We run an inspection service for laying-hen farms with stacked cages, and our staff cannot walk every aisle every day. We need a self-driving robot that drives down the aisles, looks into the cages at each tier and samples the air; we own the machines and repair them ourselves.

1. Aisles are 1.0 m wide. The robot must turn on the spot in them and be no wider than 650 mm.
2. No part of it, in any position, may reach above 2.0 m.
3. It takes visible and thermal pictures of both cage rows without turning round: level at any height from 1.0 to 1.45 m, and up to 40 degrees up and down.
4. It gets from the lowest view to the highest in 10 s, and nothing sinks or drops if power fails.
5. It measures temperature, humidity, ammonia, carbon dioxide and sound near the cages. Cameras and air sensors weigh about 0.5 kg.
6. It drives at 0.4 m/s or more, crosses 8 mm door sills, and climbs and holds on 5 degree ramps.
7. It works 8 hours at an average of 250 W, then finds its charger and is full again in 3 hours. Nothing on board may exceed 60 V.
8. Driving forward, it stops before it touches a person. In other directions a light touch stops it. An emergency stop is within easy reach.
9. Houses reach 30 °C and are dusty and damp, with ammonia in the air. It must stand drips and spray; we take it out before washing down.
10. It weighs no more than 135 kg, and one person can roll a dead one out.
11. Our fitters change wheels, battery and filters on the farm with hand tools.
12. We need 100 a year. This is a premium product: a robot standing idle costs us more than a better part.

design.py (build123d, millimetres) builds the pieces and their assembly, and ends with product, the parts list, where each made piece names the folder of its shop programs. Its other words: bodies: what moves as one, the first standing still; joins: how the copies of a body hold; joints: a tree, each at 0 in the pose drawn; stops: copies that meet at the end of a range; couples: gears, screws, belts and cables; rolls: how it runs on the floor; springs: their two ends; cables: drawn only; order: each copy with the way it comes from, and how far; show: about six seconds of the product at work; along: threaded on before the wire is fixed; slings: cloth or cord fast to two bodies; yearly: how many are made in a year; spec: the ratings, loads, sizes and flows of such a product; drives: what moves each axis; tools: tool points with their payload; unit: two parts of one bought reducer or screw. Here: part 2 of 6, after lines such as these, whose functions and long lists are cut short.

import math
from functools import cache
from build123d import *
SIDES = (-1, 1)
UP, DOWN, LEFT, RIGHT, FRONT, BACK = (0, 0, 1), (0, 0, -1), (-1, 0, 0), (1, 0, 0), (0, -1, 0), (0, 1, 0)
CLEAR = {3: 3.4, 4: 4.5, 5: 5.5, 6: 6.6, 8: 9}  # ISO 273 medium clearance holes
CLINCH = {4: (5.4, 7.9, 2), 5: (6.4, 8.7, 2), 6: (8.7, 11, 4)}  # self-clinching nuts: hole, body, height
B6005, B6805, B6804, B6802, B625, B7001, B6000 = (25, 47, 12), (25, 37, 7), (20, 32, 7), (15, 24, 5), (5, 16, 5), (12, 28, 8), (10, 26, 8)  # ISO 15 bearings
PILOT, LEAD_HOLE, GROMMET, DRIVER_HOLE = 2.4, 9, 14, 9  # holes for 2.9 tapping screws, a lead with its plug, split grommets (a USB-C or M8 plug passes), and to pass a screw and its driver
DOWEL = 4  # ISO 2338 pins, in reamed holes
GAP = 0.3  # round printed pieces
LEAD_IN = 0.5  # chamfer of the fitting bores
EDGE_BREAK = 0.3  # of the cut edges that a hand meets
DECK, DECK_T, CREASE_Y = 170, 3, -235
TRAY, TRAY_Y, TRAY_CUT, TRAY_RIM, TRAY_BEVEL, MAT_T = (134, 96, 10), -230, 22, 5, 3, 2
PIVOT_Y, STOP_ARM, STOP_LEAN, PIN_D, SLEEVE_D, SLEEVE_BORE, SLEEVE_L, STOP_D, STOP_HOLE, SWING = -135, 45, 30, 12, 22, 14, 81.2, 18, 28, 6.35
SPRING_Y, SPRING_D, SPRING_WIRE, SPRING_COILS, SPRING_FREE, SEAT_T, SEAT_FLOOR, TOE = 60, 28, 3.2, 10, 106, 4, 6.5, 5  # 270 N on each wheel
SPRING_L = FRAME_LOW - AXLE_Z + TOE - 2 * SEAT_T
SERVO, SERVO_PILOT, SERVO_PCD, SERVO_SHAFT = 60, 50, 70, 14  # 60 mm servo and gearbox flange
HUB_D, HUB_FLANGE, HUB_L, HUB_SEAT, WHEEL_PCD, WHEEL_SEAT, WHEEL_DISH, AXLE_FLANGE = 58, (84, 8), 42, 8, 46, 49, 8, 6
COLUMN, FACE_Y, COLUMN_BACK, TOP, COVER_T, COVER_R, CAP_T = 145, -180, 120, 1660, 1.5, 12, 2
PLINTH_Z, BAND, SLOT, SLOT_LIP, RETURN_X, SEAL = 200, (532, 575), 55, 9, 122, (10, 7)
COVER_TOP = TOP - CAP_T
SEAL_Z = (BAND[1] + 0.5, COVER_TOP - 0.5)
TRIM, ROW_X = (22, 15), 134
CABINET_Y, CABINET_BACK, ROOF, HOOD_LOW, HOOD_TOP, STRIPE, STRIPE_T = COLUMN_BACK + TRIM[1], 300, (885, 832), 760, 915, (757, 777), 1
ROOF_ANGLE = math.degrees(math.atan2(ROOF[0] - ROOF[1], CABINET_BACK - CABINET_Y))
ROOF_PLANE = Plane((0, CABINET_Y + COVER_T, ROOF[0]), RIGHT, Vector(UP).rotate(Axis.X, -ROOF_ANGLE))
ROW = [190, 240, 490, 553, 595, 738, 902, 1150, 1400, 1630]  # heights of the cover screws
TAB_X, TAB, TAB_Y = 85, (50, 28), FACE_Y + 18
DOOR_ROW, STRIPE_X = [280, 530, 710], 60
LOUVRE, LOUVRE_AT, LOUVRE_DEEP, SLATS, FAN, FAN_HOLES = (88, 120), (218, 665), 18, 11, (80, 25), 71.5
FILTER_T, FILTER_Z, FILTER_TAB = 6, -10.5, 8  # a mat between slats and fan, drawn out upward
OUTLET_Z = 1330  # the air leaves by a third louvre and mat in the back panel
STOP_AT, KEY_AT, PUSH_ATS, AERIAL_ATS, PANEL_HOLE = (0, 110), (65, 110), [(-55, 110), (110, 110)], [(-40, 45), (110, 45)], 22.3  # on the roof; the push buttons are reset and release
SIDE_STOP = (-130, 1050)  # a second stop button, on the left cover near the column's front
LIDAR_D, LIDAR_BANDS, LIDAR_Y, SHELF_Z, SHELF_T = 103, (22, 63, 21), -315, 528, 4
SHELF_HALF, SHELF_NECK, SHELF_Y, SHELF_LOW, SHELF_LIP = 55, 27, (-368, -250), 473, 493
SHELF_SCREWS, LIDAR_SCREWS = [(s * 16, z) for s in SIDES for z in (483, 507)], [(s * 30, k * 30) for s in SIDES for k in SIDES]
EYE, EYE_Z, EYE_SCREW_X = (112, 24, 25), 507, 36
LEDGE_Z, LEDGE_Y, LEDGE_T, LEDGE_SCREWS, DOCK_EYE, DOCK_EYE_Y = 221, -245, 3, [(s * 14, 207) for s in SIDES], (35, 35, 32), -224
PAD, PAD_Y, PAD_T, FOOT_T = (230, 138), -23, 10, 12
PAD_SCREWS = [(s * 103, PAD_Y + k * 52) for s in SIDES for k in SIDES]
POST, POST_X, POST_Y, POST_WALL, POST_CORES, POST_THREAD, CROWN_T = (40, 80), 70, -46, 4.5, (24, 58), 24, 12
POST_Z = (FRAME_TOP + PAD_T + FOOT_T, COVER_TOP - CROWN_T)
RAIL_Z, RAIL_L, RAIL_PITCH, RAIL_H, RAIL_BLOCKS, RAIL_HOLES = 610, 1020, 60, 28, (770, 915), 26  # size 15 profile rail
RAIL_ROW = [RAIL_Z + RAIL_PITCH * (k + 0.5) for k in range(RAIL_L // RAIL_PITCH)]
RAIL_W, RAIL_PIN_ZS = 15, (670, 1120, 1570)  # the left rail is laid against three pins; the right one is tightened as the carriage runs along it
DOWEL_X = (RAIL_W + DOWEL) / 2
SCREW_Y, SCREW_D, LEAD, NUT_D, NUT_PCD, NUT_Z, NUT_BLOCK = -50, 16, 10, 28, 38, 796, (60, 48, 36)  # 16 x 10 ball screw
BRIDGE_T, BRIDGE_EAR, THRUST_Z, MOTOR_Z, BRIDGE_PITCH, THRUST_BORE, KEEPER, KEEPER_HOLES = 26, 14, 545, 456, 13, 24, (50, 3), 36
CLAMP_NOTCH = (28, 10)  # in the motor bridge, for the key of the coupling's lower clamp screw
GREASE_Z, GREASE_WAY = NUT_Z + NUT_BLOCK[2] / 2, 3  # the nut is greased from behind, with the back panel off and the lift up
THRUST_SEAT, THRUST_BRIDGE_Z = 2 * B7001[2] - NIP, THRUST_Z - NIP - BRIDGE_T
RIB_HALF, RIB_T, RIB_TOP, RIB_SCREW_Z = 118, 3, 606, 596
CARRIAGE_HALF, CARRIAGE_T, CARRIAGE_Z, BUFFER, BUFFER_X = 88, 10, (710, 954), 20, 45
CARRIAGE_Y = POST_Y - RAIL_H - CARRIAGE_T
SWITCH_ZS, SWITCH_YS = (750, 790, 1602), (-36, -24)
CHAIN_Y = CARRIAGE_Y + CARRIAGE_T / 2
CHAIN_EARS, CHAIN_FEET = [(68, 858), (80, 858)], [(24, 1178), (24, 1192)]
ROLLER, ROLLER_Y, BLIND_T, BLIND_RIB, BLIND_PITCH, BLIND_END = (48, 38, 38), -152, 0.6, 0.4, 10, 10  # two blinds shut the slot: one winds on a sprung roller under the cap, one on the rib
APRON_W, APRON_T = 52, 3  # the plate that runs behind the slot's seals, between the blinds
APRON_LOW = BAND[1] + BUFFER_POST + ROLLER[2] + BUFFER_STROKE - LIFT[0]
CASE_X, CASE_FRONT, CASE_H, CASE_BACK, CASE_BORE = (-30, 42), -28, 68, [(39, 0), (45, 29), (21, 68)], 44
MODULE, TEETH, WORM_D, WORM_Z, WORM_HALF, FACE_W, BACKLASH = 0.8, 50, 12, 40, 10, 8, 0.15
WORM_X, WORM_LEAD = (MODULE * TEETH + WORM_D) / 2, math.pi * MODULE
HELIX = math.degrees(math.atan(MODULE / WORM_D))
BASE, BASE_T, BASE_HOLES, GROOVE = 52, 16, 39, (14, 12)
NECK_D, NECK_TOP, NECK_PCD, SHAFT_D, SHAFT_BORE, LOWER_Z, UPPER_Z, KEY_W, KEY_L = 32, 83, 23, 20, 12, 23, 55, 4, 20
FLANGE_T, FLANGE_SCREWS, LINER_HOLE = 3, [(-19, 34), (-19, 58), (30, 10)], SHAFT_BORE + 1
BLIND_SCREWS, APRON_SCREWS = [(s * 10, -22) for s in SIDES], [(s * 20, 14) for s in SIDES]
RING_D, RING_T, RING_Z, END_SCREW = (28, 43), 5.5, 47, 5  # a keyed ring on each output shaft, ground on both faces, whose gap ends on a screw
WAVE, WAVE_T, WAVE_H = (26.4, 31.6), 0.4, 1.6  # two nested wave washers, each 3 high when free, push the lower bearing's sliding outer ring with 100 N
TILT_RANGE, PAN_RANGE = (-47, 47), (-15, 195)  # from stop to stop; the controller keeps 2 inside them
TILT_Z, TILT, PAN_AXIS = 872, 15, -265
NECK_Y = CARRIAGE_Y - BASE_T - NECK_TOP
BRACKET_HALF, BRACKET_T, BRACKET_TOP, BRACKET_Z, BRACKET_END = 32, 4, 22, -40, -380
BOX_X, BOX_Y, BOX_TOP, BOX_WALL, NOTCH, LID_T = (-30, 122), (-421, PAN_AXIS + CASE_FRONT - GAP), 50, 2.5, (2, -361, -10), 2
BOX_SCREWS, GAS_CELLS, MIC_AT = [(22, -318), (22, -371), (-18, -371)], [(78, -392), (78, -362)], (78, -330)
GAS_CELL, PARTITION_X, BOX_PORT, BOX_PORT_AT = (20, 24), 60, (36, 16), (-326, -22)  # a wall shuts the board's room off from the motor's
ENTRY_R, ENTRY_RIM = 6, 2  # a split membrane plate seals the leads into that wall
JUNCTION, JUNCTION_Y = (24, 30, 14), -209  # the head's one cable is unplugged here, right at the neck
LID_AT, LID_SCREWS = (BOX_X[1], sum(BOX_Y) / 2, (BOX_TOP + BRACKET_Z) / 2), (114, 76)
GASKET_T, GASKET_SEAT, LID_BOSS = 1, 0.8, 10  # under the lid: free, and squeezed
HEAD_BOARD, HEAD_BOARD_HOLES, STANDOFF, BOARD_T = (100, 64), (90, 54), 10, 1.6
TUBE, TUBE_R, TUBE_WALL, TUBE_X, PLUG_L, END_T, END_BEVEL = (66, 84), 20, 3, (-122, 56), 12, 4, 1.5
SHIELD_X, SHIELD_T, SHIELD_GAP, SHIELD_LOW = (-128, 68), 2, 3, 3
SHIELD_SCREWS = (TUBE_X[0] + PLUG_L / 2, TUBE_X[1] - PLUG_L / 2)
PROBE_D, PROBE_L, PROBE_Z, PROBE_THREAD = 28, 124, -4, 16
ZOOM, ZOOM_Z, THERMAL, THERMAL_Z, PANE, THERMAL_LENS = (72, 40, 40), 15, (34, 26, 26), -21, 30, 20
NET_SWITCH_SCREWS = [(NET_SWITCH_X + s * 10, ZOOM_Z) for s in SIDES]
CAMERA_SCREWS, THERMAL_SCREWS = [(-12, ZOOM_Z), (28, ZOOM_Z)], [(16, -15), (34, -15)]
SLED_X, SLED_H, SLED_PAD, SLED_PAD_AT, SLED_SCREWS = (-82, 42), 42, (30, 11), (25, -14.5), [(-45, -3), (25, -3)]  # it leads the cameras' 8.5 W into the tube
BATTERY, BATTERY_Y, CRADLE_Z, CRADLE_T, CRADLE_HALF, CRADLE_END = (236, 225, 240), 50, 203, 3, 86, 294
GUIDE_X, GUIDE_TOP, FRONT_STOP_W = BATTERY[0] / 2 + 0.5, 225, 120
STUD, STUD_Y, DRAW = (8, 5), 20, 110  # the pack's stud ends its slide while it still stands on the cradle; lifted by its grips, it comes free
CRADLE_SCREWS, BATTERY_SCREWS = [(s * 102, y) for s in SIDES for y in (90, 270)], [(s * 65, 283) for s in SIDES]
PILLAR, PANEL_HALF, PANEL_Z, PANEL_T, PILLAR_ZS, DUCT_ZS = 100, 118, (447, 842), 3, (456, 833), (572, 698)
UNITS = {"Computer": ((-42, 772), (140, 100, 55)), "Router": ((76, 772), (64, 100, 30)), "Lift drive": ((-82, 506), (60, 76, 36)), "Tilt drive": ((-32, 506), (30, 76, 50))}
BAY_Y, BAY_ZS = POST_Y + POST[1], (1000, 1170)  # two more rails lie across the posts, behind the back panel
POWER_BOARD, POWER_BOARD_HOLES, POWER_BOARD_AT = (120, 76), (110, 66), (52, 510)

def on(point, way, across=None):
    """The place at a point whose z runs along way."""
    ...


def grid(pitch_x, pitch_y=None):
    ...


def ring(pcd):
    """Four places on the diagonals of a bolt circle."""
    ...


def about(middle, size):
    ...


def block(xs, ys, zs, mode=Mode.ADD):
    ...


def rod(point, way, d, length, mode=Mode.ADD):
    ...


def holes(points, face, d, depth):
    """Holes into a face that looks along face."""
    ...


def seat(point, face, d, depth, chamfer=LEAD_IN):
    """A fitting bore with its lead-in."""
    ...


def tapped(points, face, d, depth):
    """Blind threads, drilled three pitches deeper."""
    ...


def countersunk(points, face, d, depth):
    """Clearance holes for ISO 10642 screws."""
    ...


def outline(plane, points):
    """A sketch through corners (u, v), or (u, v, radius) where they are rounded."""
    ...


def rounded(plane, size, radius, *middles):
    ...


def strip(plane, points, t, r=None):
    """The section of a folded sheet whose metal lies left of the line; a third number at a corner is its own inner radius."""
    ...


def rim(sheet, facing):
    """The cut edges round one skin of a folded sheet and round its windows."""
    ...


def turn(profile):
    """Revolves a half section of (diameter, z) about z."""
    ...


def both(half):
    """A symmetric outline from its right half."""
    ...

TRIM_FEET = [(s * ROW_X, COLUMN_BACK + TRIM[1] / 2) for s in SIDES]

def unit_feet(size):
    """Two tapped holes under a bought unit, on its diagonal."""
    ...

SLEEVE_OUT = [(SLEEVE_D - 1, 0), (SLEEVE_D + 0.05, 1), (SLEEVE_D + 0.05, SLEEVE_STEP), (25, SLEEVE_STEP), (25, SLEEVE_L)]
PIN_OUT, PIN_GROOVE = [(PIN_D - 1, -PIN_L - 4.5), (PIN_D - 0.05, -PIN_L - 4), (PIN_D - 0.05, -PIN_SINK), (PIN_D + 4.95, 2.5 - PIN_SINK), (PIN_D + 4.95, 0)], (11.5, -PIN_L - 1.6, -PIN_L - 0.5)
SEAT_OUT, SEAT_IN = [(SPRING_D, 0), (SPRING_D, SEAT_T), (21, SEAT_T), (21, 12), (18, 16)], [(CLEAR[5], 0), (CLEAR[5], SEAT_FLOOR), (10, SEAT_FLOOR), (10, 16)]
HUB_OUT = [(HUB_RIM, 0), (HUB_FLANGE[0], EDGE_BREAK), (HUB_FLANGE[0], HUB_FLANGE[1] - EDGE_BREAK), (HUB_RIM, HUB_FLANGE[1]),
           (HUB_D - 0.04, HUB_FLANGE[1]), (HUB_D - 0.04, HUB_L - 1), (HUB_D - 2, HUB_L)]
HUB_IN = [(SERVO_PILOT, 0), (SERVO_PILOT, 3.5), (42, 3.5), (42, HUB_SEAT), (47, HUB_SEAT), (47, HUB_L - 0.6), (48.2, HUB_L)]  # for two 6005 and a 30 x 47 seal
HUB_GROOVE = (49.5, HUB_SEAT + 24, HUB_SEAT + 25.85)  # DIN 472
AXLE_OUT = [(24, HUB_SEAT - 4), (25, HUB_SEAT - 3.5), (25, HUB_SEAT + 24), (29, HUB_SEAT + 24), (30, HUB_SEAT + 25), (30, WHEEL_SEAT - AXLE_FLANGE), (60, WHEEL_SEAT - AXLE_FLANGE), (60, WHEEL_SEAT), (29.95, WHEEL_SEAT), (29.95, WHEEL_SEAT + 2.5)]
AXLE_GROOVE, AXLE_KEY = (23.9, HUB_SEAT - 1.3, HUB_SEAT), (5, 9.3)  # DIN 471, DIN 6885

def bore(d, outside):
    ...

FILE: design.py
def lathe(outside, inside=None, *grooves):
    """A turned piece from its outer and inner lines, less grooves (bottom diameter, from, to) that are outside."""
    turn(outside + (inside or bore(0, outside))[::-1])
    for d, a, b in grooves:
        revolve(outline(Plane.XZ, [(d / 2, a), (d, a), (d, b), (d / 2, b)]), Axis.Z, mode=Mode.SUBTRACT)


def make_pivot_sleeve():
    with BuildPart() as sleeve:
        lathe(SLEEVE_OUT, bore(SLEEVE_BORE, SLEEVE_OUT))
    return sleeve.part


def make_pivot_pin():
    with BuildPart() as pin:
        lathe(PIN_OUT, None, PIN_GROOVE)
    return pin.part


def make_stop_sleeve():
    return tube(PIN_D, STOP_D, SLEEVE_L + 2 * PIVOT_T)


def make_spring():
    return tube(SPRING_D - 2 * SPRING_WIRE, SPRING_D, SPRING_L)


def make_spring_seat():
    with BuildPart() as seat:
        lathe(SEAT_OUT, SEAT_IN)
    return seat.part


def make_wheel_hub():
    with BuildPart() as hub:
        lathe(HUB_OUT, HUB_IN)
        rod((0, 0, HUB_GROOVE[1]), UP, HUB_GROOVE[0], HUB_GROOVE[2] - HUB_GROOVE[1], Mode.SUBTRACT)
        holes(ring(SERVO_PCD), DOWN, CLEAR[5], HUB_FLANGE[1])
    return hub.part


def make_axle():
    with BuildPart() as axle:
        lathe(AXLE_OUT, bore(SERVO_SHAFT, AXLE_OUT), AXLE_GROOVE)
        block((0, AXLE_KEY[1]), about(0, AXLE_KEY[0]), (0, WHEEL_SEAT + 5), Mode.SUBTRACT)
        holes([(*p, WHEEL_SEAT) for p in ring(WHEEL_PCD)], UP, 6, AXLE_FLANGE)
    return axle.part


# ---------------------------------------------------------------- mast and lift

POST_BOLTS = [(s * POST_X, POST_Y + v) for s in SIDES for v in POST_CORES]
BRIDGE_LEVELS = [z + BRIDGE_T / 2 for z in (THRUST_BRIDGE_Z, MOTOR_Z)]
BRIDGE_ZS = [z + k * BRIDGE_PITCH / 2 for z in BRIDGE_LEVELS for k in SIDES]
BRIDGE_DOWELS = [(s * POST_X + DOWEL_X, POST_Y - SCREW_Y, BRIDGE_T / 2) for s in SIDES]  # they line the motor up with the screw
POST_DOWELS = [(DOWEL_X, 0, z) for z in [*BRIDGE_LEVELS, *RAIL_PIN_ZS]]
BRIDGE_HOLES = [(s * POST_X, POST_Y - SCREW_Y, (BRIDGE_T + k * BRIDGE_PITCH) / 2) for s in SIDES for k in SIDES]
CROWN_SCREWS = [(s * 30, 15) for s in SIDES]
BLOCK_SCREWS = [(s * POST_X + x, z + y) for s in SIDES for z in RAIL_BLOCKS for x, y in grid(RAIL_HOLES)]
GREASE_PORT = (0, NUT_BLOCK[1] / 2, GREASE_Z - NUT_Z)
NUT_SCREWS = [(x, GREASE_Z + y) for x, y in grid(45, 18)]  # tightened with the carriage run down, so that the screw centres the nut
ROLLER_SCREWS = [(s * 19, ROLLER_Y - 8) for s in SIDES]
LEDGE_LEAD, LIDAR_LEAD = (0, LEDGE_Z + 16), (0, SHELF_Z + 16)


def post_voids():
    """The four hollows of the mast profile, between its walls, its spine and the bosses round its two cores."""
    x, spine, voids = POST[0] / 2 - POST_WALL, 4.5, []
    for core, (a, b) in zip(POST_CORES, ((POST_WALL, (POST[1] - POST_WALL) / 2), ((POST[1] + POST_WALL) / 2, POST[1] - POST_WALL))):
        void = [(spine, a), (x, a), (x, b), (spine, b), (spine, core + 7), (spine + 3, core + 3), (spine + 3, core - 3), (spine, core - 7)]
        voids += [[(s * u, v) for u, v in void] for s in SIDES]
    return voids


POST_OUTLINE = both([(POST[0] / 2 - 1, 0), (POST[0] / 2, 1), (POST[0] / 2, POST[1] - 1), (POST[0] / 2 - 1, POST[1])])


def make_mast_post():  # both posts are drilled alike; its front face is y = 0
    with BuildPart() as post:
        extrude(outline(Plane.XY.offset(POST_Z[0]), POST_OUTLINE), POST_Z[1] - POST_Z[0], UP)
        for void in post_voids():
            extrude(outline(Plane.XY, void), TOP, UP, mode=Mode.SUBTRACT)
        holes([(0, v) for v in POST_CORES], DOWN, 6.8, TOP)
        for z, face in zip(POST_Z, (DOWN, UP)):
            holes([(0, v, z) for v in POST_CORES], face, 8, POST_THREAD)
        tapped([(0, 0, z) for z in RAIL_ROW], FRONT, 4, 12)
        tapped([(0, 0, z) for z in [*BRIDGE_ZS, RIB_SCREW_Z]], FRONT, 5, 13)
        holes(POST_DOWELS, FRONT, DOWEL, POST_WALL)
        tapped([(0, POST[1], z) for z in PILLAR_ZS], BACK, 5, 11)
        tapped([(0, POST[1], z) for z in BAY_ZS], BACK, 4, 10)
        holes([(-POST[0] / 2, y - POST_Y, z) for y in SWITCH_YS for z in SWITCH_ZS], LEFT, 3, POST_WALL)
        holes([(POST[0] / 2, y - POST_Y, z) for y, z in CHAIN_FEET], RIGHT, 4, POST_WALL)
    return post.part


def make_mast_foot():
    with BuildPart() as foot:
        extrude(rounded(Plane.XY, PAD, 6, (0, PAD_Y)), FOOT_T)
        holes(PAD_SCREWS, DOWN, CLEAR[8], FOOT_T)
        countersunk(POST_BOLTS, DOWN, 8, FOOT_T)
    return foot.part


def make_mast_crown():
    with BuildPart() as crown:
        extrude(rounded(Plane.XY, (2 * POST_X + POST[0] + 4, 130), 8, (0, POST_Y + POST[1] + 2 - 65)), CROWN_T)
        countersunk([(*p, CROWN_T) for p in POST_BOLTS], UP, 8, CROWN_T)
        seat((0, SCREW_Y, 0), DOWN, B6000[1], CROWN_T)  # it is let down over the top bearing, which floats in it
        holes([(BUFFER_X, CHAIN_Y)], DOWN, 6, CROWN_T)
        holes(CROWN_SCREWS, DOWN, 4, CROWN_T)
    return crown.part


def bridge():
    """A cross piece about the ball screw's axis, with ears that lie on the posts."""
    back, reach, half = POST_Y - SCREW_Y, POST_X + 18, 38
    extrude(outline(Plane.XY, both([(half, -half, 5), (half, back - BRIDGE_EAR, 8), (reach, back - BRIDGE_EAR, 3), (reach, back), (half, back, 8), (half, half, 5)])), BRIDGE_T, UP)
    holes(BRIDGE_HOLES, BACK, CLEAR[5], BRIDGE_EAR)
    holes(BRIDGE_DOWELS, BACK, DOWEL, BRIDGE_EAR)


def make_thrust_bridge():
    with BuildPart() as cross:
        bridge()
        holes([(0, 0)], DOWN, THRUST_BORE, BRIDGE_T)
        seat((0, 0, BRIDGE_T), UP, B7001[1], THRUST_SEAT)
        tapped([(*p, BRIDGE_T) for p in grid(KEEPER_HOLES)], UP, 4, 11)
    return cross.part


def make_motor_bridge():
    with BuildPart() as cross:
        bridge()
        seat((0, 0, 0), DOWN, SERVO_PILOT, BRIDGE_T)
        holes(ring(SERVO_PCD), DOWN, CLEAR[5], BRIDGE_T)
        block(about(0, CLAMP_NOTCH[0]), (-SERVO, 0), (BRIDGE_T - CLAMP_NOTCH[1], BRIDGE_T), Mode.SUBTRACT)
    return cross.part


def make_bearing_keeper():
    with BuildPart() as keeper:
        extrude(rounded(Plane.XY, (KEEPER[0], KEEPER[0]), 6), KEEPER[1])
        holes([(0, 0)], DOWN, THRUST_BORE, KEEPER[1])
        holes(grid(KEEPER_HOLES), DOWN, CLEAR[4], KEEPER[1])
    return keeper.part


def make_mast_rib():
    front = FACE_Y + COVER_T
    with BuildPart() as rib:
        extrude(strip(Plane.YZ, [(POST_Y - RIB_T, RIB_TOP), (POST_Y - RIB_T, BAND[1]), (front, BAND[1]), (front, SHELF_LOW - 5)], RIB_T, 4), RIB_HALF, both=True)
        extrude(rounded(Plane.XY.offset(BAND[1] - RIB_T), (56, 60), 8, (0, SCREW_Y + 8)), 40, mode=Mode.SUBTRACT)
        holes([(s * POST_X, POST_Y, RIB_SCREW_Z) for s in SIDES], BACK, CLEAR[5], RIB_T)
        holes([(BUFFER_X, CHAIN_Y, BAND[1])], UP, CLINCH[6][0], RIB_T)
        holes([(s * TAB_X, TAB_Y, BAND[1]) for s in SIDES] + [(*p, BAND[1]) for p in ROLLER_SCREWS], UP, CLEAR[4], RIB_T)
        holes([(x, front, z) for x, z in SHELF_SCREWS], FRONT, CLINCH[5][0], RIB_T)
        holes([(LIDAR_LEAD[0], front, LIDAR_LEAD[1]), (0, front, EYE_Z)], FRONT, GROMMET, RIB_T)
    return rib.part


def make_carriage_plate():  # its front face is y = 0
    with BuildPart() as plate:
        extrude(rounded(Plane.XZ, (2 * CARRIAGE_HALF, CARRIAGE_Z[1] - CARRIAGE_Z[0]), 6, (0, sum(CARRIAGE_Z) / 2)), -CARRIAGE_T)
        for d, points in ((CLEAR[4], BLOCK_SCREWS + [(x, TILT_Z + z) for x, z in grid(BASE_HOLES)]), (CLEAR[5], NUT_SCREWS), (4, CHAIN_EARS)):
            holes([(x, 0, z) for x, z in points], FRONT, d, CARRIAGE_T)
    return plate.part


def make_nut_block():
    with BuildPart() as housing:
        extrude(rounded(Plane.XY, NUT_BLOCK, 3), NUT_BLOCK[2])
        seat((0, 0, 0), DOWN, NUT_D, NUT_BLOCK[2])
        tapped(ring(NUT_PCD), DOWN, 5, 12)
        tapped([(x, -NUT_BLOCK[1] / 2, z - NUT_Z) for x, z in NUT_SCREWS], FRONT, 5, 12)
        holes([GREASE_PORT], BACK, 6, NUT_BLOCK[1] / 2)
    return housing.part


APRON_Y, BLIND_LOW = CARRIAGE_Y - BASE_T - CASE_H, TILT_Z + NECK_D / 2 + 1.5
UPPER_BLIND_SCREWS, LOWER_BLIND_SCREWS = [(x, TILT_Z - y) for x, y in BLIND_SCREWS], [(x, APRON_LOW + BLIND_END / 2) for x, _ in BLIND_SCREWS]


def make_slot_apron():  # it lies on the tilt drive's face and carries the ends of both blinds
    top, face = BLIND_LOW + BLIND_END, APRON_Y - APRON_T
    with BuildPart() as apron:
        extrude(rounded(Plane.XZ.offset(-APRON_Y), (APRON_W, top - APRON_LOW), 3, (0, (top + APRON_LOW) / 2)), APRON_T)
        for d, points in ((NECK_D + 1, [(0, TILT_Z)]), (CLEAR[3], UPPER_BLIND_SCREWS), (3, LOWER_BLIND_SCREWS)):
            holes([(x, face, z) for x, z in points], FRONT, d, APRON_T)
        countersunk([(x, face, TILT_Z - y) for x, y in APRON_SCREWS], FRONT, 3, APRON_T)
    return apron.part


# ---------------------------------------------------------------- worm drive, twice; each case is packed with gear grease for life

WORM_PLACE = on((WORM_X, 0, WORM_Z), BACK, LEFT)
WORM_TIP, WORM_ROOT, WORM_END = WORM_D + 2 * MODULE, WORM_D - 2.5 * MODULE, WORM_HALF + 2
WORM_NECK, WORM_BEVEL = WORM_ROOT - 0.4, 2  # both ends of the thread are chamfered at 45 degrees to below its root, so that it runs out without a feather edge
WORM_CREST = WORM_HALF - WORM_BEVEL
WORM_OUT = [(14.4, CASE_FRONT), (15, CASE_FRONT + 0.3), (15, CASE_FRONT + 5), (17, CASE_FRONT + 5), (17, -15), (WORM_TIP, -15), (WORM_TIP, WORM_CREST), (WORM_NECK, WORM_HALF), (7, WORM_HALF), (7, WORM_END), (5, WORM_END), (5, WORM_END + 4.7), (4.4, WORM_END + 5)]
WORM_RELIEF, WORM_RUN_OUT = (WORM_NECK, -15, -WORM_HALF), [(WORM_TIP, -WORM_CREST), (WORM_NECK, -WORM_HALF)]
# The motor's shaft slides in a D socket, so that all thrust goes into the worm's own bearings: bore, flat from the axis, depths of the round part, the D and its chip room.
SOCKET_D, SOCKET_FLAT, SOCKET_DEPTHS = 5.1, 2.03, (6.5, 13.5, 17)
WHEEL_HUB, WHEEL_D_MAX, WHEEL_KEY, WHEEL_Z = 27, 43, SHAFT_D / 2 + 1.8, (LOWER_Z + 7, RING_Z)
SHAFT_OUT = [(SHAFT_D - 1, 10), (SHAFT_D, 10.5), (SHAFT_D, UPPER_Z + 0.1), (24.2, UPPER_Z + 0.1), (25, UPPER_Z + 0.5), (25, UPPER_Z + 7), (28.5, UPPER_Z + 7), (28.5, UPPER_Z + 7.5), (NECK_D, UPPER_Z + 7.5), (NECK_D, NECK_TOP - 0.6), (NECK_D - 1.2, NECK_TOP)]
SHAFT_GROOVES, KEY_Z, KEY_SINK = [(19, LOWER_Z - 1.3, LOWER_Z), (29, 64, 66.7)], RING_Z + RING_T - KEY_L / 2, 2.5  # for the retaining ring and the O-ring
READER_D, READER_Z, READER_ROOM, END_SCREW_Z = 36, 9, 27, 50
WAVE_Z = LOWER_Z - WAVE_H - WAVE_T
CASE_BORES = [(CASE_BORE, 0, UPPER_Z - 1), (B6805[1], UPPER_Z - 1, UPPER_Z + 7), (NECK_D + 0.4, UPPER_Z + 7, CASE_H)]  # wheel's room, bearing seat, O-ring's race
WORM_BORES = [(B6802[1], CASE_FRONT, CASE_FRONT + 5), (19, CASE_FRONT + 5, WORM_END), (B625[1], WORM_END, WORM_END + 5.1), (12, WORM_END + 5.1, WORM_END + 7)]  # the worm has 0.1 of end float


def make_worm_case():
    with BuildPart() as case:
        with BuildSketch(Plane.YZ.offset(CASE_X[0])):
            with BuildLine():
                Polyline(CASE_BACK[2], (CASE_FRONT, CASE_H), (CASE_FRONT, 0), CASE_BACK[0])
                ThreePointArc(*CASE_BACK)
            make_face()
        extrude(amount=CASE_X[1] - CASE_X[0], dir=RIGHT)
        for d, start, end in CASE_BORES:
            seat((0, 0, start), DOWN, d, end - start)
        for d, start, end in WORM_BORES[::2]:
            seat((WORM_X, start, WORM_Z), FRONT, d, end - start)
        for d, start, end in WORM_BORES[1::2]:
            holes([(WORM_X, start, WORM_Z)], FRONT, d, end - start)
        tapped(grid(BASE_HOLES), DOWN, 4, 12)
        tapped([(x, CASE_FRONT, z) for x, z in FLANGE_SCREWS], FRONT, 4, 9)
        holes([(0, CASE_FRONT, END_SCREW_Z)], FRONT, END_SCREW, 8)
        tapped([(*p, CASE_H) for p in BLIND_SCREWS + APRON_SCREWS], UP, 3, 7)
    return case.part


def make_worm_base():
    top = LOWER_Z + 7
    with BuildPart() as base:
        extrude(rounded(Plane.XY, (BASE, BASE), 5), -BASE_T)
        rod((0, 0, 0), UP, CASE_BORE - 0.05, top)
        chamfer(base.edges().sort_by(Axis.Z)[-1], LEAD_IN)
        seat((0, 0, top), UP, B6804[1], top - WAVE_Z)
        holes([(0, 0, top)], UP, READER_ROOM, top)
        holes([(0, 0, -BASE_T)], DOWN, READER_D, BASE_T + READER_Z)
        for xs, ys in ((about(0, GROOVE[0]), about(0, BASE)), (about(0, BASE), about(0, GROOVE[0]))):  # cable ways
            block(xs, ys, (-BASE_T, GROOVE[1] - BASE_T), Mode.SUBTRACT)
        holes(grid(BASE_HOLES), UP, CLEAR[4], BASE_T)
    return base.part


def make_motor_flange():  # it also shuts the worm's front bearing in; the case's face is y = 0
    with BuildPart() as flange:
        extrude(rounded(Plane.XZ, (74, 61), 4, (11, 34.5)), FLANGE_T)
        holes([(WORM_X, 0, WORM_Z)], BACK, STEPPER_PILOT + 0.2, FLANGE_T)
        countersunk([(WORM_X + x, 0, WORM_Z + z) for x, z in grid(STEPPER_P)], BACK, 3, FLANGE_T)
        holes([(x, 0, z) for x, z in FLANGE_SCREWS], BACK, CLEAR[4], FLANGE_T)
        holes([(0, 0, END_SCREW_Z)], BACK, CLEAR[END_SCREW], FLANGE_T)
    return flange.part


def worm_gap(d):
    """Half the width of the thread's gap at a diameter."""
    return WORM_LEAD / 4 + (d - WORM_D) / 2 * math.tan(math.radians(20))


def make_worm():  # one start, right-handed
    over = WORM_TIP + 0.4
    with BuildPart() as groove:
        with BuildLine() as path:
            Helix(WORM_LEAD, WORM_LEAD, WORM_D / 2)
        sweep(outline(Plane.XZ, [(WORM_ROOT / 2, -worm_gap(WORM_ROOT)), (over / 2, -worm_gap(over)), (over / 2, worm_gap(over)), (WORM_ROOT / 2, worm_gap(WORM_ROOT))]), path.wire(), is_frenet=True)
    with BuildPart() as worm:
        lathe(WORM_OUT, None, WORM_RELIEF)
        revolve(outline(Plane.XZ, [(d / 2, z) for d, z in (*WORM_RUN_OUT, (WORM_TIP, -WORM_HALF))]), Axis.Z, mode=Mode.SUBTRACT)
        for k in range(-5, 5):
            add(Pos(0, 0, k * WORM_LEAD) * groove.part, mode=Mode.SUBTRACT, clean=False)
        holes([(0, 0, CASE_FRONT)], DOWN, SOCKET_D, SOCKET_DEPTHS[0])
        with BuildSketch(Plane.XY.offset(CASE_FRONT)):
            Circle(SOCKET_D / 2)
            split(bisect_by=Plane.YZ.offset(SOCKET_FLAT), keep=Keep.BOTTOM)
        extrude(amount=SOCKET_DEPTHS[1], mode=Mode.SUBTRACT)
        holes([(0, 0, CASE_FRONT)], DOWN, 4, SOCKET_DEPTHS[2])
    return worm.part


def gear_outline(plane, shift):
    """Involute teeth of 20 degrees, one of them on x, shifted outward where the wheel wraps round the worm."""
    pitch, pressure = MODULE * TEETH / 2, math.radians(20)
    root, tip = pitch - 1.25 * MODULE + shift, min(pitch + MODULE + shift, WHEEL_D_MAX / 2)
    base, radii = pitch * math.cos(pressure), (root, (root + tip) / 2, tip)
    involute = lambda r: math.tan(a := math.acos(base / r)) - a
    half = lambda r: math.degrees((WORM_LEAD / 2 - BACKLASH + 2 * shift * math.tan(pressure)) / (2 * pitch) + involute(pitch) - involute(r))
    polar = lambda r, angle: Vector(r, 0).rotate(Axis.Z, angle)
    with BuildSketch(plane) as sketch:
        with BuildLine():
            for k in range(TEETH):
                rise, fall = ([polar(r, 360 * k / TEETH + s * half(r)) for r in radii] for s in SIDES)
                ThreePointArc(*rise)
                Line(rise[2], fall[2])
                ThreePointArc(*fall[::-1])
                Line(fall[0], polar(radii[0], 360 * (k + 1) / TEETH - half(radii[0])))
        make_face()
    return sketch.sketch


def make_worm_wheel():  # bought, with a throat that lies round the worm
    twist = math.degrees(FACE_W * math.tan(math.radians(HELIX)) / (MODULE * TEETH / 2))
    wrap = (WORM_D - math.sqrt(WORM_D**2 - FACE_W**2)) / 2 - 0.2
    with BuildPart() as wheel:
        loft([gear_outline(Plane.XY.offset(WORM_Z + s * FACE_W / 2).rotated((0, 0, s * twist / 2)), abs(s) * wrap) for s in (-1, 0, 1)])
        rod((0, 0, WHEEL_Z[0]), UP, WHEEL_HUB, WHEEL_Z[1] - WHEEL_Z[0])
        holes([(0, 0)], DOWN, SHAFT_D, UPPER_Z)
        block((0, WHEEL_KEY), about(0, KEY_W), (0, UPPER_Z), Mode.SUBTRACT)  # DIN 6885
    return wheel.part


def stop_ring(first, last):
    """A ring with a gap, in which the stop screw lies between two angles from the key."""
    with BuildPart() as plate:
        with BuildSketch():
            Circle(RING_D[1] / 2)
            steps = [Vector(RING_D[1], 0).rotate(Axis.Z, first + (last - first) * k / 4) for k in range(5)]
            add(outline(Plane.XY, [(0, 0), *((p.X, p.Y) for p in steps)]), mode=Mode.SUBTRACT)
            for angle in (first, last):
                Rectangle(RING_D[1], END_SCREW, angle, align=(Align.MIN, Align.CENTER), mode=Mode.SUBTRACT)
            Circle(RING_D[0] / 2)
            Circle(SHAFT_D / 2 + 0.1, mode=Mode.SUBTRACT)
            Rectangle(WHEEL_KEY + 0.1, KEY_W + 0.2, align=(Align.MIN, Align.CENTER), mode=Mode.SUBTRACT)
        extrude(amount=RING_T)
    return plate.part


def make_tilt_stop():
    return stop_ring(*(angle - 90 for angle in TILT_RANGE))


def make_pan_stop():
    return stop_ring(*(270 - angle for angle in PAN_RANGE[::-1]))


def key_outline(x):
    with BuildSketch(Plane.YZ.offset(x)) as sketch:
        with Locations((0, KEY_Z)):
            SlotOverall(KEY_L, KEY_W, rotation=90)
    return sketch.sketch


def make_hollow_shaft():
    with BuildPart() as shaft:
        lathe(SHAFT_OUT, bore(SHAFT_BORE, SHAFT_OUT), *SHAFT_GROOVES)
        extrude(key_outline(SHAFT_D / 2 - KEY_SINK), KEY_W, mode=Mode.SUBTRACT)
        tapped([(*p, NECK_TOP) for p in ring(NECK_PCD)], UP, 4, 10)
    return shaft.part


# ---------------------------------------------------------------- head

JUNCTION_SCREWS = [(x, JUNCTION_Y + y) for x, y, _ in unit_feet(JUNCTION)]


def make_head_bracket():
    low = BRACKET_Z - BRACKET_T
    with BuildPart() as bracket:
        extrude(strip(Plane.YZ, [(BRACKET_END, low), (NECK_Y, low), (NECK_Y, BRACKET_TOP)], BRACKET_T, 5), BRACKET_HALF, both=True)
        holes([(0, NECK_Y, 0)], BACK, LINER_HOLE, BRACKET_T)
        holes([(x, NECK_Y, z) for x, z in ring(NECK_PCD)], BACK, CLEAR[4], BRACKET_T)
        holes([(x, PAN_AXIS + y, low) for x, y in grid(BASE_HOLES)], DOWN, CLEAR[4], BRACKET_T)
        holes([(*p, low) for p in BOX_SCREWS + JUNCTION_SCREWS], DOWN, CLEAR[3], BRACKET_T)
    return bracket.part


def make_sensor_box():
    (x0, x1), (y0, y1), w = BOX_X, BOX_Y, BOX_WALL
    x1 -= LID_T + GASKET_SEAT
    notch = lambda grow: outline(Plane.YZ.offset(x0), [(y1, BRACKET_Z), (y1, -grow), (NOTCH[1] + grow, NOTCH[2] - grow), (NOTCH[1] + grow, BRACKET_Z)])
    with BuildPart() as box:
        block((x0, x1), BOX_Y, (BRACKET_Z, BOX_TOP))
        fillet(box.edges().filter_by(Axis.X) + box.faces().sort_by(Axis.X)[0].edges(), 1.5)
        block((x0 + w, x1), (y0 + w, y1 - w), (BRACKET_Z + w, BOX_TOP - w), Mode.SUBTRACT)
        extrude(notch(-w), NOTCH[0] + w - x0, RIGHT)
        extrude(notch(0), NOTCH[0] - x0, RIGHT, mode=Mode.SUBTRACT)
        block((x0 + w, 52), (y1 - FLANGE_T - 1, y1), (-22, BOX_TOP - w - 3), Mode.SUBTRACT)  # the pan motor stands in through the back
        block((BASE / 2 + 4, 52), (y1 - w, y1), (BRACKET_Z + w, 0), Mode.SUBTRACT)
        block((PARTITION_X, PARTITION_X + w), (y0 + w, y1 - w), (BRACKET_Z + w, BOX_TOP - w))
        extrude(rounded(Plane.YZ.offset(PARTITION_X), BOX_PORT, ENTRY_R, BOX_PORT_AT), w, mode=Mode.SUBTRACT)
        corners = [(x1, LID_AT[1] + y, LID_AT[2] + z) for y, z in grid(*LID_SCREWS)]
        for x, y, z in corners:
            block((x - 14, x), about(y, LID_BOSS), about(z, LID_BOSS))
        holes(corners, RIGHT, PILOT, 11)
        for points, d, high in ((BOX_SCREWS, 8, 13), (GAS_CELLS, 25, 14), ([MIC_AT], 14, 6)):  # screw bosses; sockets of the gas cells and the microphone
            for p in points:
                rod((*p, BRACKET_Z + 1), UP, d, high)
        holes([(*p, BRACKET_Z) for p in BOX_SCREWS], DOWN, PILOT, 11)
        holes([(*p, BRACKET_Z + w) for p in GAS_CELLS], DOWN, GAS_CELL[0] + 0.2, 14)
        holes([(*MIC_AT, BRACKET_Z + w)], DOWN, 9.9, 6)
        holes([(*p, BRACKET_Z) for p in GAS_CELLS], DOWN, 15, w)
        holes([(*MIC_AT, BRACKET_Z)], DOWN, 4, w)
    return box.part


LID_SIZE = (BOX_Y[1] - BOX_Y[0], BOX_TOP - BRACKET_Z)


def make_lid_gasket():
    with BuildPart() as gasket:
        with BuildSketch():
            RectangleRounded(*LID_SIZE, 1.5)
            Rectangle(*(v - 4 * BOX_WALL for v in LID_SIZE), mode=Mode.SUBTRACT)
            with Locations(*grid(*LID_SCREWS)):
                Rectangle(LID_BOSS, LID_BOSS)
                Circle(CLEAR[3] / 2, mode=Mode.SUBTRACT)
        extrude(amount=GASKET_T)
    return gasket.part


def make_box_lid():  # its outer face is z = 0; it gives off the board's heat
    with BuildPart() as lid:
        extrude(rounded(Plane.XY, LID_SIZE, 1.5), LID_T)
        holes(grid(*LID_SCREWS), DOWN, CLEAR[3], LID_T)
        holes(grid(*HEAD_BOARD_HOLES), DOWN, 4.2, LID_T)
    return lid.part


def tube_section(x, inset=0):
    return rounded(Plane.YZ.offset(x), [v - 2 * inset for v in TUBE], TUBE_R - inset)


def make_camera_tube():
    top = TUBE[1] / 2
    with BuildPart() as housing:
        extrude(tube_section(TUBE_X[0]), TUBE_X[1] - TUBE_X[0])
        extrude(tube_section(TUBE_X[0], TUBE_WALL), TUBE_X[1] - TUBE_X[0], mode=Mode.SUBTRACT)
        holes([(0, 0, -top)], DOWN, LINER_HOLE, TUBE_WALL)
        holes([(*p, -top) for p in ring(NECK_PCD)], DOWN, CLEAR[4], TUBE_WALL)
        holes([(*p, top) for p in ring(NECK_PCD)], UP, DRIVER_HOLE, TUBE_WALL)  # under the sunshield
        holes([(x, 0, top) for x in SHIELD_SCREWS], UP, CLEAR[3], TUBE_WALL)
        holes([(x, TUBE[0] / 2, z) for x, z in SLED_SCREWS], BACK, CLEAR[4], TUBE_WALL)
    return housing.part


PLUG_PLAY = 0.15  # both ends of the housing are bedded in a non-setting sealant
BACK_SCREW = (SHIELD_SCREWS[0], 0, TUBE[1] / 2 - TUBE_WALL - PLUG_PLAY)


def make_camera_back():
    with BuildPart() as back:
        extrude(tube_section(TUBE_X[0]), -END_T)
        chamfer(back.faces().sort_by(Axis.X)[0].edges(), END_BEVEL)
        extrude(tube_section(TUBE_X[0], TUBE_WALL + PLUG_PLAY), PLUG_L)
        holes([(TUBE_X[0] - END_T, 0, PROBE_Z)], LEFT, PROBE_THREAD, END_T + PLUG_L)
        tapped([BACK_SCREW], UP, 3, 10)
    return back.part

def make_camera_nose():
    face = TUBE_X[1] + END_T
    with BuildPart() as nose:
        extrude(tube_section(TUBE_X[1]), END_T)
        extrude(tube_section(TUBE_X[1], TUBE_WALL + 0.2), -PLUG_L)
        holes([(face, 0, ZOOM_Z)], RIGHT, PANE + GAP, 2)
        holes([(face, 0, ZOOM_Z)], RIGHT, PANE - 4, END_T + PLUG_L)
        holes([(face, 0, THERMAL_Z)], RIGHT, THERMAL_LENS + 2 * GAP, END_T + PLUG_L)
        holes([(SHIELD_SCREWS[1], 0, TUBE[1] / 2 - TUBE_WALL)], UP, PILOT, 9.5)
    return nose.part


SLED_Y = (ZOOM[1] / 2, TUBE[0] / 2 - TUBE_WALL)


def make_camera_sled():  # it carries both cameras and their switch; all its seats, and its back on the tube's bare inside, have heat-sink paste
    (face, back), bed = SLED_Y, Plane.XZ.offset(-SLED_Y[0])
    with BuildPart() as sled:
        extrude(rounded(bed, (SLED_X[1] - SLED_X[0], SLED_H), 3, (sum(SLED_X) / 2, 0)), face - back)
        extrude(rounded(bed, SLED_PAD, 3, SLED_PAD_AT), face - THERMAL[1] / 2)
        countersunk([(x, back, z) for x, z in CAMERA_SCREWS + NET_SWITCH_SCREWS + THERMAL_SCREWS], BACK, 3, back)
        holes([(x, back, z) for x, z in SLED_SCREWS], BACK, 4, back - face)
    return sled.part


SHIELD_TOP = TUBE[1] / 2 + SHIELD_GAP + SHIELD_T


def make_sunshield():
    half = TUBE[0] / 2 + SHIELD_GAP + SHIELD_T
    with BuildPart() as shield:
        extrude(strip(Plane.YZ.offset(SHIELD_X[0]), both([(half, SHIELD_LOW), (half, SHIELD_TOP)]), SHIELD_T, TUBE_R + SHIELD_GAP), SHIELD_X[1] - SHIELD_X[0], RIGHT)
        holes([(x, 0, SHIELD_TOP) for x in SHIELD_SCREWS], UP, CLEAR[3], SHIELD_T)
    return shield.part


# ---------------------------------------------------------------- covers

LOUVRE_BODY = (LOUVRE[0] - 6, LOUVRE[1] - 6)
LOUVRE_HOLE = [v + 2 * GAP for v in LOUVRE_BODY]


def row(low, high):
    return [z for z in ROW if low < z < high]


def column_cover(low, high):
    """A cover round the column's front and sides, whose returns take clinch nuts."""
    plan = both([(RETURN_X, COLUMN_BACK), (COLUMN, COLUMN_BACK), (COLUMN, FACE_Y, COVER_R)])[::-1]
    extrude(strip(Plane.XY.offset(low), plan, COVER_T), high - low, UP)
    holes([(s * ROW_X, COLUMN_BACK, z) for s in SIDES for z in row(low, high)], BACK, CLINCH[4][0], COVER_T)


def make_column_plinth():
    with BuildPart() as plinth:
        column_cover(DECK, PLINTH_Z)
    return plinth.part


def make_lower_cover():
    with BuildPart() as cover:
        column_cover(PLINTH_Z, BAND[0])
        for d, points in ((CLEAR[5], SHELF_SCREWS), (CLINCH[4][0], LEDGE_SCREWS), (GROMMET, [LEDGE_LEAD, (0, EYE_Z)])):
            holes([(x, FACE_Y, z) for x, z in points], FRONT, d, COVER_T)
    return cover.part


def make_column_band():
    with BuildPart() as band:
        column_cover(*BAND)
        holes([(LIDAR_LEAD[0], FACE_Y, LIDAR_LEAD[1])], FRONT, GROMMET, COVER_T)
    return band.part


@cache
def make_right_cover():
    low, high, bend = BAND[1], COVER_TOP, 2 * COVER_T
    plan = [(SLOT / 2, FACE_Y + SLOT_LIP), (SLOT / 2, FACE_Y), (COLUMN, FACE_Y, COVER_R), (COLUMN, COLUMN_BACK), (RETURN_X, COLUMN_BACK)]
    with BuildPart() as cover:
        extrude(strip(Plane.XY.offset(low), plan, COVER_T), high - low, UP)
        for z, way in ((low, 1), (high, -1)):  # a tab at each end of the front, between reliefs
            block(about(TAB_X, TAB[0] + bend), (FACE_Y, FACE_Y + COVER_T), (z, z + way * (bend + 1)), Mode.SUBTRACT)
            extrude(strip(Plane.YZ.offset(TAB_X), [(FACE_Y, z + way * 2 * bend), (FACE_Y, z), (FACE_Y + TAB[1], z)][::way], COVER_T), TAB[0] / 2, both=True)
            holes([(TAB_X, TAB_Y, z)], (0, 0, -way), CLINCH[4][0], COVER_T)
        holes([(ROW_X, COLUMN_BACK, z) for z in row(low, high)], BACK, CLINCH[4][0], COVER_T)
    return cover.part


def make_left_cover():
    with BuildPart() as cover:
        add(mirror(make_right_cover(), Plane.YZ, mode=Mode.PRIVATE))
        holes([(-COLUMN, *SIDE_STOP)], LEFT, PANEL_HOLE, COVER_T)
    return cover.part


def make_slot_seal():
    with BuildPart() as seal:
        block(about(0, SEAL[0]), about(0, SEAL[1]), SEAL_Z)
    return seal.part


def make_trim_bar():
    with BuildPart() as bar:
        block(about(0, TRIM[0]), about(0, TRIM[1]), (DECK, COVER_TOP))
        holes([(0, TRIM[1] / 2, z) for z in ROW], BACK, CLEAR[4], TRIM[1])
        tapped([(0, 0, DECK)], DOWN, 5, 9)
        tapped([(0, 0, COVER_TOP)], UP, 4, 10)
    return bar.part


def make_back_panel():
    with BuildPart() as panel:
        block(about(0, 2 * COLUMN), (0, COVER_T), (HOOD_TOP + 0.5, COVER_TOP))
        holes([(s * ROW_X, 0, z) for s in SIDES for z in row(HOOD_TOP, TOP)], FRONT, CLEAR[4], COVER_T)
        extrude(rounded(Plane.XZ, LOUVRE_HOLE, 1, (0, OUTLET_Z)), -COVER_T, mode=Mode.SUBTRACT)
    return panel.part


CAP_SCREWS = [*CROWN_SCREWS, *ROLLER_SCREWS, *TRIM_FEET, *((s * TAB_X, TAB_Y) for s in SIDES)]


def make_top_cap():
    with BuildPart() as cap:
        extrude(outline(Plane.XY, both([(SLOT / 2, FACE_Y + 3), (SLOT / 2, FACE_Y), (COLUMN, FACE_Y, COVER_R + COVER_T), (COLUMN, CABINET_Y + COVER_T, 1)])), CAP_T, UP)
        holes(CAP_SCREWS, DOWN, CLEAR[4], CAP_T)
    return cap.part


def folded_cabinet_plinth():
    screws = [(s * ROW_X, CABINET_Y, ROW[0]) for s in SIDES]
    with BuildPart() as plinth:
        extrude(strip(Plane.XY.offset(DECK), both([(RETURN_X, CABINET_Y), (COLUMN, CABINET_Y), (COLUMN, CABINET_BACK)]), COVER_T), PLINTH_Z - DECK, UP)
        holes(screws, FRONT, CLEAR[4], COVER_T)
        holes([(x, CABINET_BACK, z) for x, _, z in screws], BACK, DRIVER_HOLE, COVER_T)
    return plinth.part


def make_cabinet_plinth():  # its edges are brushed
    with BuildPart() as plinth:
        add(folded_cabinet_plinth())
        chamfer(rim(plinth.part, BACK), EDGE_BREAK)
    return plinth.part


@cache
def make_right_cabinet_side():
    back = CABINET_BACK - COVER_T
    with BuildPart() as side:
        extrude(strip(Plane.XY.offset(PLINTH_Z), [(RETURN_X, CABINET_Y), (COLUMN, CABINET_Y), (COLUMN, back), (RETURN_X, back)], COVER_T), HOOD_LOW - 0.5 - PLINTH_Z, UP)
        extrude(rounded(Plane.YZ.offset(COLUMN), LOUVRE_HOLE, 1, LOUVRE_AT), -COVER_T, mode=Mode.SUBTRACT)
        holes([(ROW_X, CABINET_Y, z) for z in row(PLINTH_Z, HOOD_LOW)], FRONT, CLEAR[4], COVER_T)
        holes([(ROW_X, back, z) for z in row(PLINTH_Z, HOOD_LOW)], BACK, DRIVER_HOLE, COVER_T)
        holes([(ROW_X, back, z) for z in DOOR_ROW], BACK, CLINCH[4][0], COVER_T)
    return side.part


def make_left_cabinet_side():
    with BuildPart() as side:
        add(mirror(make_right_cabinet_side(), Plane.YZ, mode=Mode.PRIVATE))
    return side.part


STRIPE_SCREWS = [(s * STRIPE_X, CABINET_BACK, HOOD_LOW + 8) for s in SIDES]


def folded_hood():
    t, bend, front = COVER_T, 2 * COVER_T, CABINET_Y + COVER_T
    run = (CABINET_BACK - front) / math.cos(math.radians(ROOF_ANGLE))
    eave = ROOF_PLANE.from_local_coords((0, run))
    start, end = (ROOF_PLANE.from_local_coords((0, v, -bend)) for v in (bend, run - bend))
    with BuildPart() as hood:
        extrude(strip(Plane.YZ, [(CABINET_BACK, HOOD_LOW), (CABINET_BACK, eave.Z), (front, ROOF[0]), (front, HOOD_TOP)], t), COLUMN - bend - 2, both=True)
        across = Plane(ROOF_PLANE.from_local_coords((0, bend)), RIGHT, -ROOF_PLANE.y_dir)
        extrude(strip(across, both([(COLUMN, -bend - 1), (COLUMN, 0)]), t), run - 2 * bend, ROOF_PLANE.y_dir)
        for s in SIDES:
            extrude(outline(Plane.YZ.offset(s * COLUMN), [(start.Y, start.Z), (end.Y, end.Z), (CABINET_BACK - t - 0.5, end.Z - 4), (CABINET_BACK - t - 0.5, HOOD_LOW), (start.Y, HOOD_LOW)]), t, (-s, 0, 0))
        holes([(s * ROW_X, CABINET_Y, z) for s in SIDES for z in row(ROOF[0], HOOD_TOP)], FRONT, CLEAR[4], t)
        holes(STRIPE_SCREWS, BACK, CLINCH[4][0], t)
        holes([ROOF_PLANE.from_local_coords(p) for p in (STOP_AT, KEY_AT, *PUSH_ATS)], ROOF_PLANE.z_dir, PANEL_HOLE, t)
        extrude(rounded(ROOF_PLANE, (3.2, 5.9), 0.2, *[(x, y + 10) for x, y in (KEY_AT, *PUSH_ATS)]), -t, mode=Mode.SUBTRACT)  # for the switches' lugs
        holes([ROOF_PLANE.from_local_coords(p) for p in AERIAL_ATS], ROOF_PLANE.z_dir, 12.2, t)
    return hood.part


def make_hood():  # its edges are brushed all round; the break is not drawn in the bend reliefs and the switches' holes
    with BuildPart() as hood:
        add(folded_hood())
        chamfer(rim(hood.part, ROOF_PLANE.z_dir).filter_by(GeomType.LINE).filter_by(lambda e: e.length > 8 * COVER_T), EDGE_BREAK)
    return hood.part


def folded_cabinet_band():
    with BuildPart() as band:
        extrude(strip(Plane.XY.offset(STRIPE[0]), both([(COLUMN + STRIPE_T, CABINET_Y), (COLUMN + STRIPE_T, CABINET_BACK + STRIPE_T)]), STRIPE_T), STRIPE[1] - STRIPE[0], UP)
        holes(STRIPE_SCREWS, FRONT, CLEAR[4], STRIPE_T)
    return band.part


def make_cabinet_band():  # it closes the joint between the hood and the sides; its edges are brushed
    with BuildPart() as band:
        add(folded_cabinet_band())
        chamfer(rim(band.part, BACK), EDGE_BREAK)
    return band.part


def make_rear_cover():  # its outer face is y = 0
    with BuildPart() as cover:
        extrude(rounded(Plane.XZ, (2 * COLUMN - 4, STRIPE[0] - PLINTH_Z - 2), 2, (0, (STRIPE[0] + PLINTH_Z) / 2)), COVER_T)
        holes([(s * ROW_X, 0, z) for s in SIDES for z in DOOR_ROW], BACK, CLEAR[4], COVER_T)
    return cover.part


def make_louvre():  # the cabinet's outer face is z = 0
    (w, h), wall = LOUVRE_BODY, 2
    step = (h - 2 * wall) / SLATS
    with BuildPart() as louvre:
        extrude(rounded(Plane.XY, LOUVRE, 2), 1.5)
        extrude(rounded(Plane.XY, LOUVRE_BODY, 1), -LOUVRE_DEEP)
        block(about(0, w - 2 * wall), about(0, h - 2 * wall), (wall - LOUVRE_DEEP, 2), Mode.SUBTRACT)
        for k in range(SLATS):
            y = wall - h / 2 + k * step
            extrude(outline(Plane.YZ, [(y + 2, 1.5), (y + 4, 1.5), (y + step + 0.5, -4), (y + step - 1.5, -4)]), w / 2 - 1, both=True)
        block(about(0, w - 2 * wall), (h / 2 - wall, h / 2), (FILTER_Z, FILTER_Z + FILTER_T), Mode.SUBTRACT)  # the filter mat's slot
        for p in grid(FAN_HOLES):
            rod((*p, -LOUVRE_DEEP), UP, 7.5, LOUVRE_DEEP + FILTER_Z)
        holes([(0, 0, -LOUVRE_DEEP)], DOWN, FAN[0] - 4, wall)
        holes([(*p, -LOUVRE_DEEP) for p in grid(FAN_HOLES)], DOWN, 2.8, 7.5)
        catch = -COVER_T - 0.4
        for s in SIDES:  # a tongue in each side wall, whose barb catches behind the sheet
            block((s * w / 2, s * (w / 2 - wall - 1)), about(0, 14), (wall - LOUVRE_DEEP, catch + 1), Mode.SUBTRACT)
            extrude(outline(Plane.XZ, [(s * x, z) for x, z in ((w / 2, -LOUVRE_DEEP), (w / 2, catch - 4), (w / 2 + 0.8, catch), (w / 2 - 1.2, catch), (w / 2 - 1.2, -LOUVRE_DEEP))]), 6, both=True)
    return louvre.part


def make_filter_mat():  # bought
    w, h = (v - 4 for v in LOUVRE_BODY)
    with BuildPart() as mat:
        block(about(0, w), (-h / 2, h / 2 + FILTER_TAB), (FILTER_Z, FILTER_Z + FILTER_T))
    return mat.part


def make_lidar_shelf():
    front, shoulder = SHELF_Y
    with BuildPart() as shelf:
        extrude(strip(Plane.YZ, [(FACE_Y, SHELF_LOW), (FACE_Y, SHELF_Z), (front, SHELF_Z), (front, SHELF_LIP)], SHELF_T, 4), SHELF_HALF, both=True)
        extrude(outline(Plane.XY, both([(SHELF_HALF, front), (SHELF_HALF, shoulder - 20, 6), (SHELF_NECK, shoulder, 10), (SHELF_NECK, FACE_Y)])), SHELF_Z, UP, mode=Mode.INTERSECT)
        holes([(x, FACE_Y, z) for x, z in SHELF_SCREWS], BACK, CLEAR[5], SHELF_T)
        holes([(0, FACE_Y, EYE_Z)], BACK, GROMMET, SHELF_T)
        holes([(x, LIDAR_Y + y, SHELF_Z) for x, y in LIDAR_SCREWS], UP, CLEAR[4], SHELF_T)
        holes([(x, front, z) for x, z in SHELF_SCREWS[1::2]], FRONT, 9.5, SHELF_T)  # for the driver
        holes([(0, front, EYE_Z)], FRONT, GROMMET, SHELF_T)  # for the camera's plug
        holes([(s * EYE_SCREW_X, front, EYE_Z) for s in SIDES], FRONT, CLEAR[3], SHELF_T)
    return shelf.part


def make_dock_ledge():
    with BuildPart() as ledge:
        extrude(strip(Plane.YZ, [(FACE_Y, DECK + TRAY[2] + 1), (FACE_Y, LEDGE_Z), (LEDGE_Y, LEDGE_Z)], LEDGE_T), SHELF_NECK, both=True)
        holes([(x, FACE_Y, z) for x, z in LEDGE_SCREWS], BACK, CLEAR[4], LEDGE_T)
        holes([(x, DOCK_EYE_Y + y, LEDGE_Z) for x, y, _ in unit_feet(DOCK_EYE)], UP, CLEAR[3], LEDGE_T)
    return ledge.part


# ---------------------------------------------------------------- cabinet fittings

PANEL_FEET = [(at[0] + x, at[1] - y) for at, size in UNITS.values() for x, y, _ in unit_feet(size)]
POWER_BOARD_FEET = [(POWER_BOARD_AT[0] + x, POWER_BOARD_AT[1] + z) for x, z in grid(*POWER_BOARD_HOLES)]


def make_battery_cradle():  # a guide on each side and a stop in front put the pack over its screw holes
    t, start, stud = CRADLE_T, BATTERY_Y + CRADLE_T, BATTERY_Y + STUD_Y
    with BuildPart() as cradle:
        extrude(strip(Plane.XZ.offset(-start), both([(GUIDE_X, GUIDE_TOP), (GUIDE_X, DECK + t), (CRADLE_HALF, DECK + t), (CRADLE_HALF, CRADLE_Z)]), t), CRADLE_END - start, BACK)
        extrude(strip(Plane.YZ, [(start + t, CRADLE_Z), (BATTERY_Y, CRADLE_Z), (BATTERY_Y, GUIDE_TOP)], t), FRONT_STOP_W / 2, both=True)
        with BuildSketch(Plane.XY.offset(CRADLE_Z)):
            with Locations((0, stud + DRAW / 2 - 0.5)):
                SlotCenterToCenter(DRAW + 1, STUD[0] + 2, rotation=90)
        extrude(amount=-t, mode=Mode.SUBTRACT)
        holes([(*p, DECK) for p in CRADLE_SCREWS], DOWN, CLEAR[6], t)
        holes([(*p, CRADLE_Z) for p in BATTERY_SCREWS], UP, CLINCH[6][0], t)
    return cradle.part
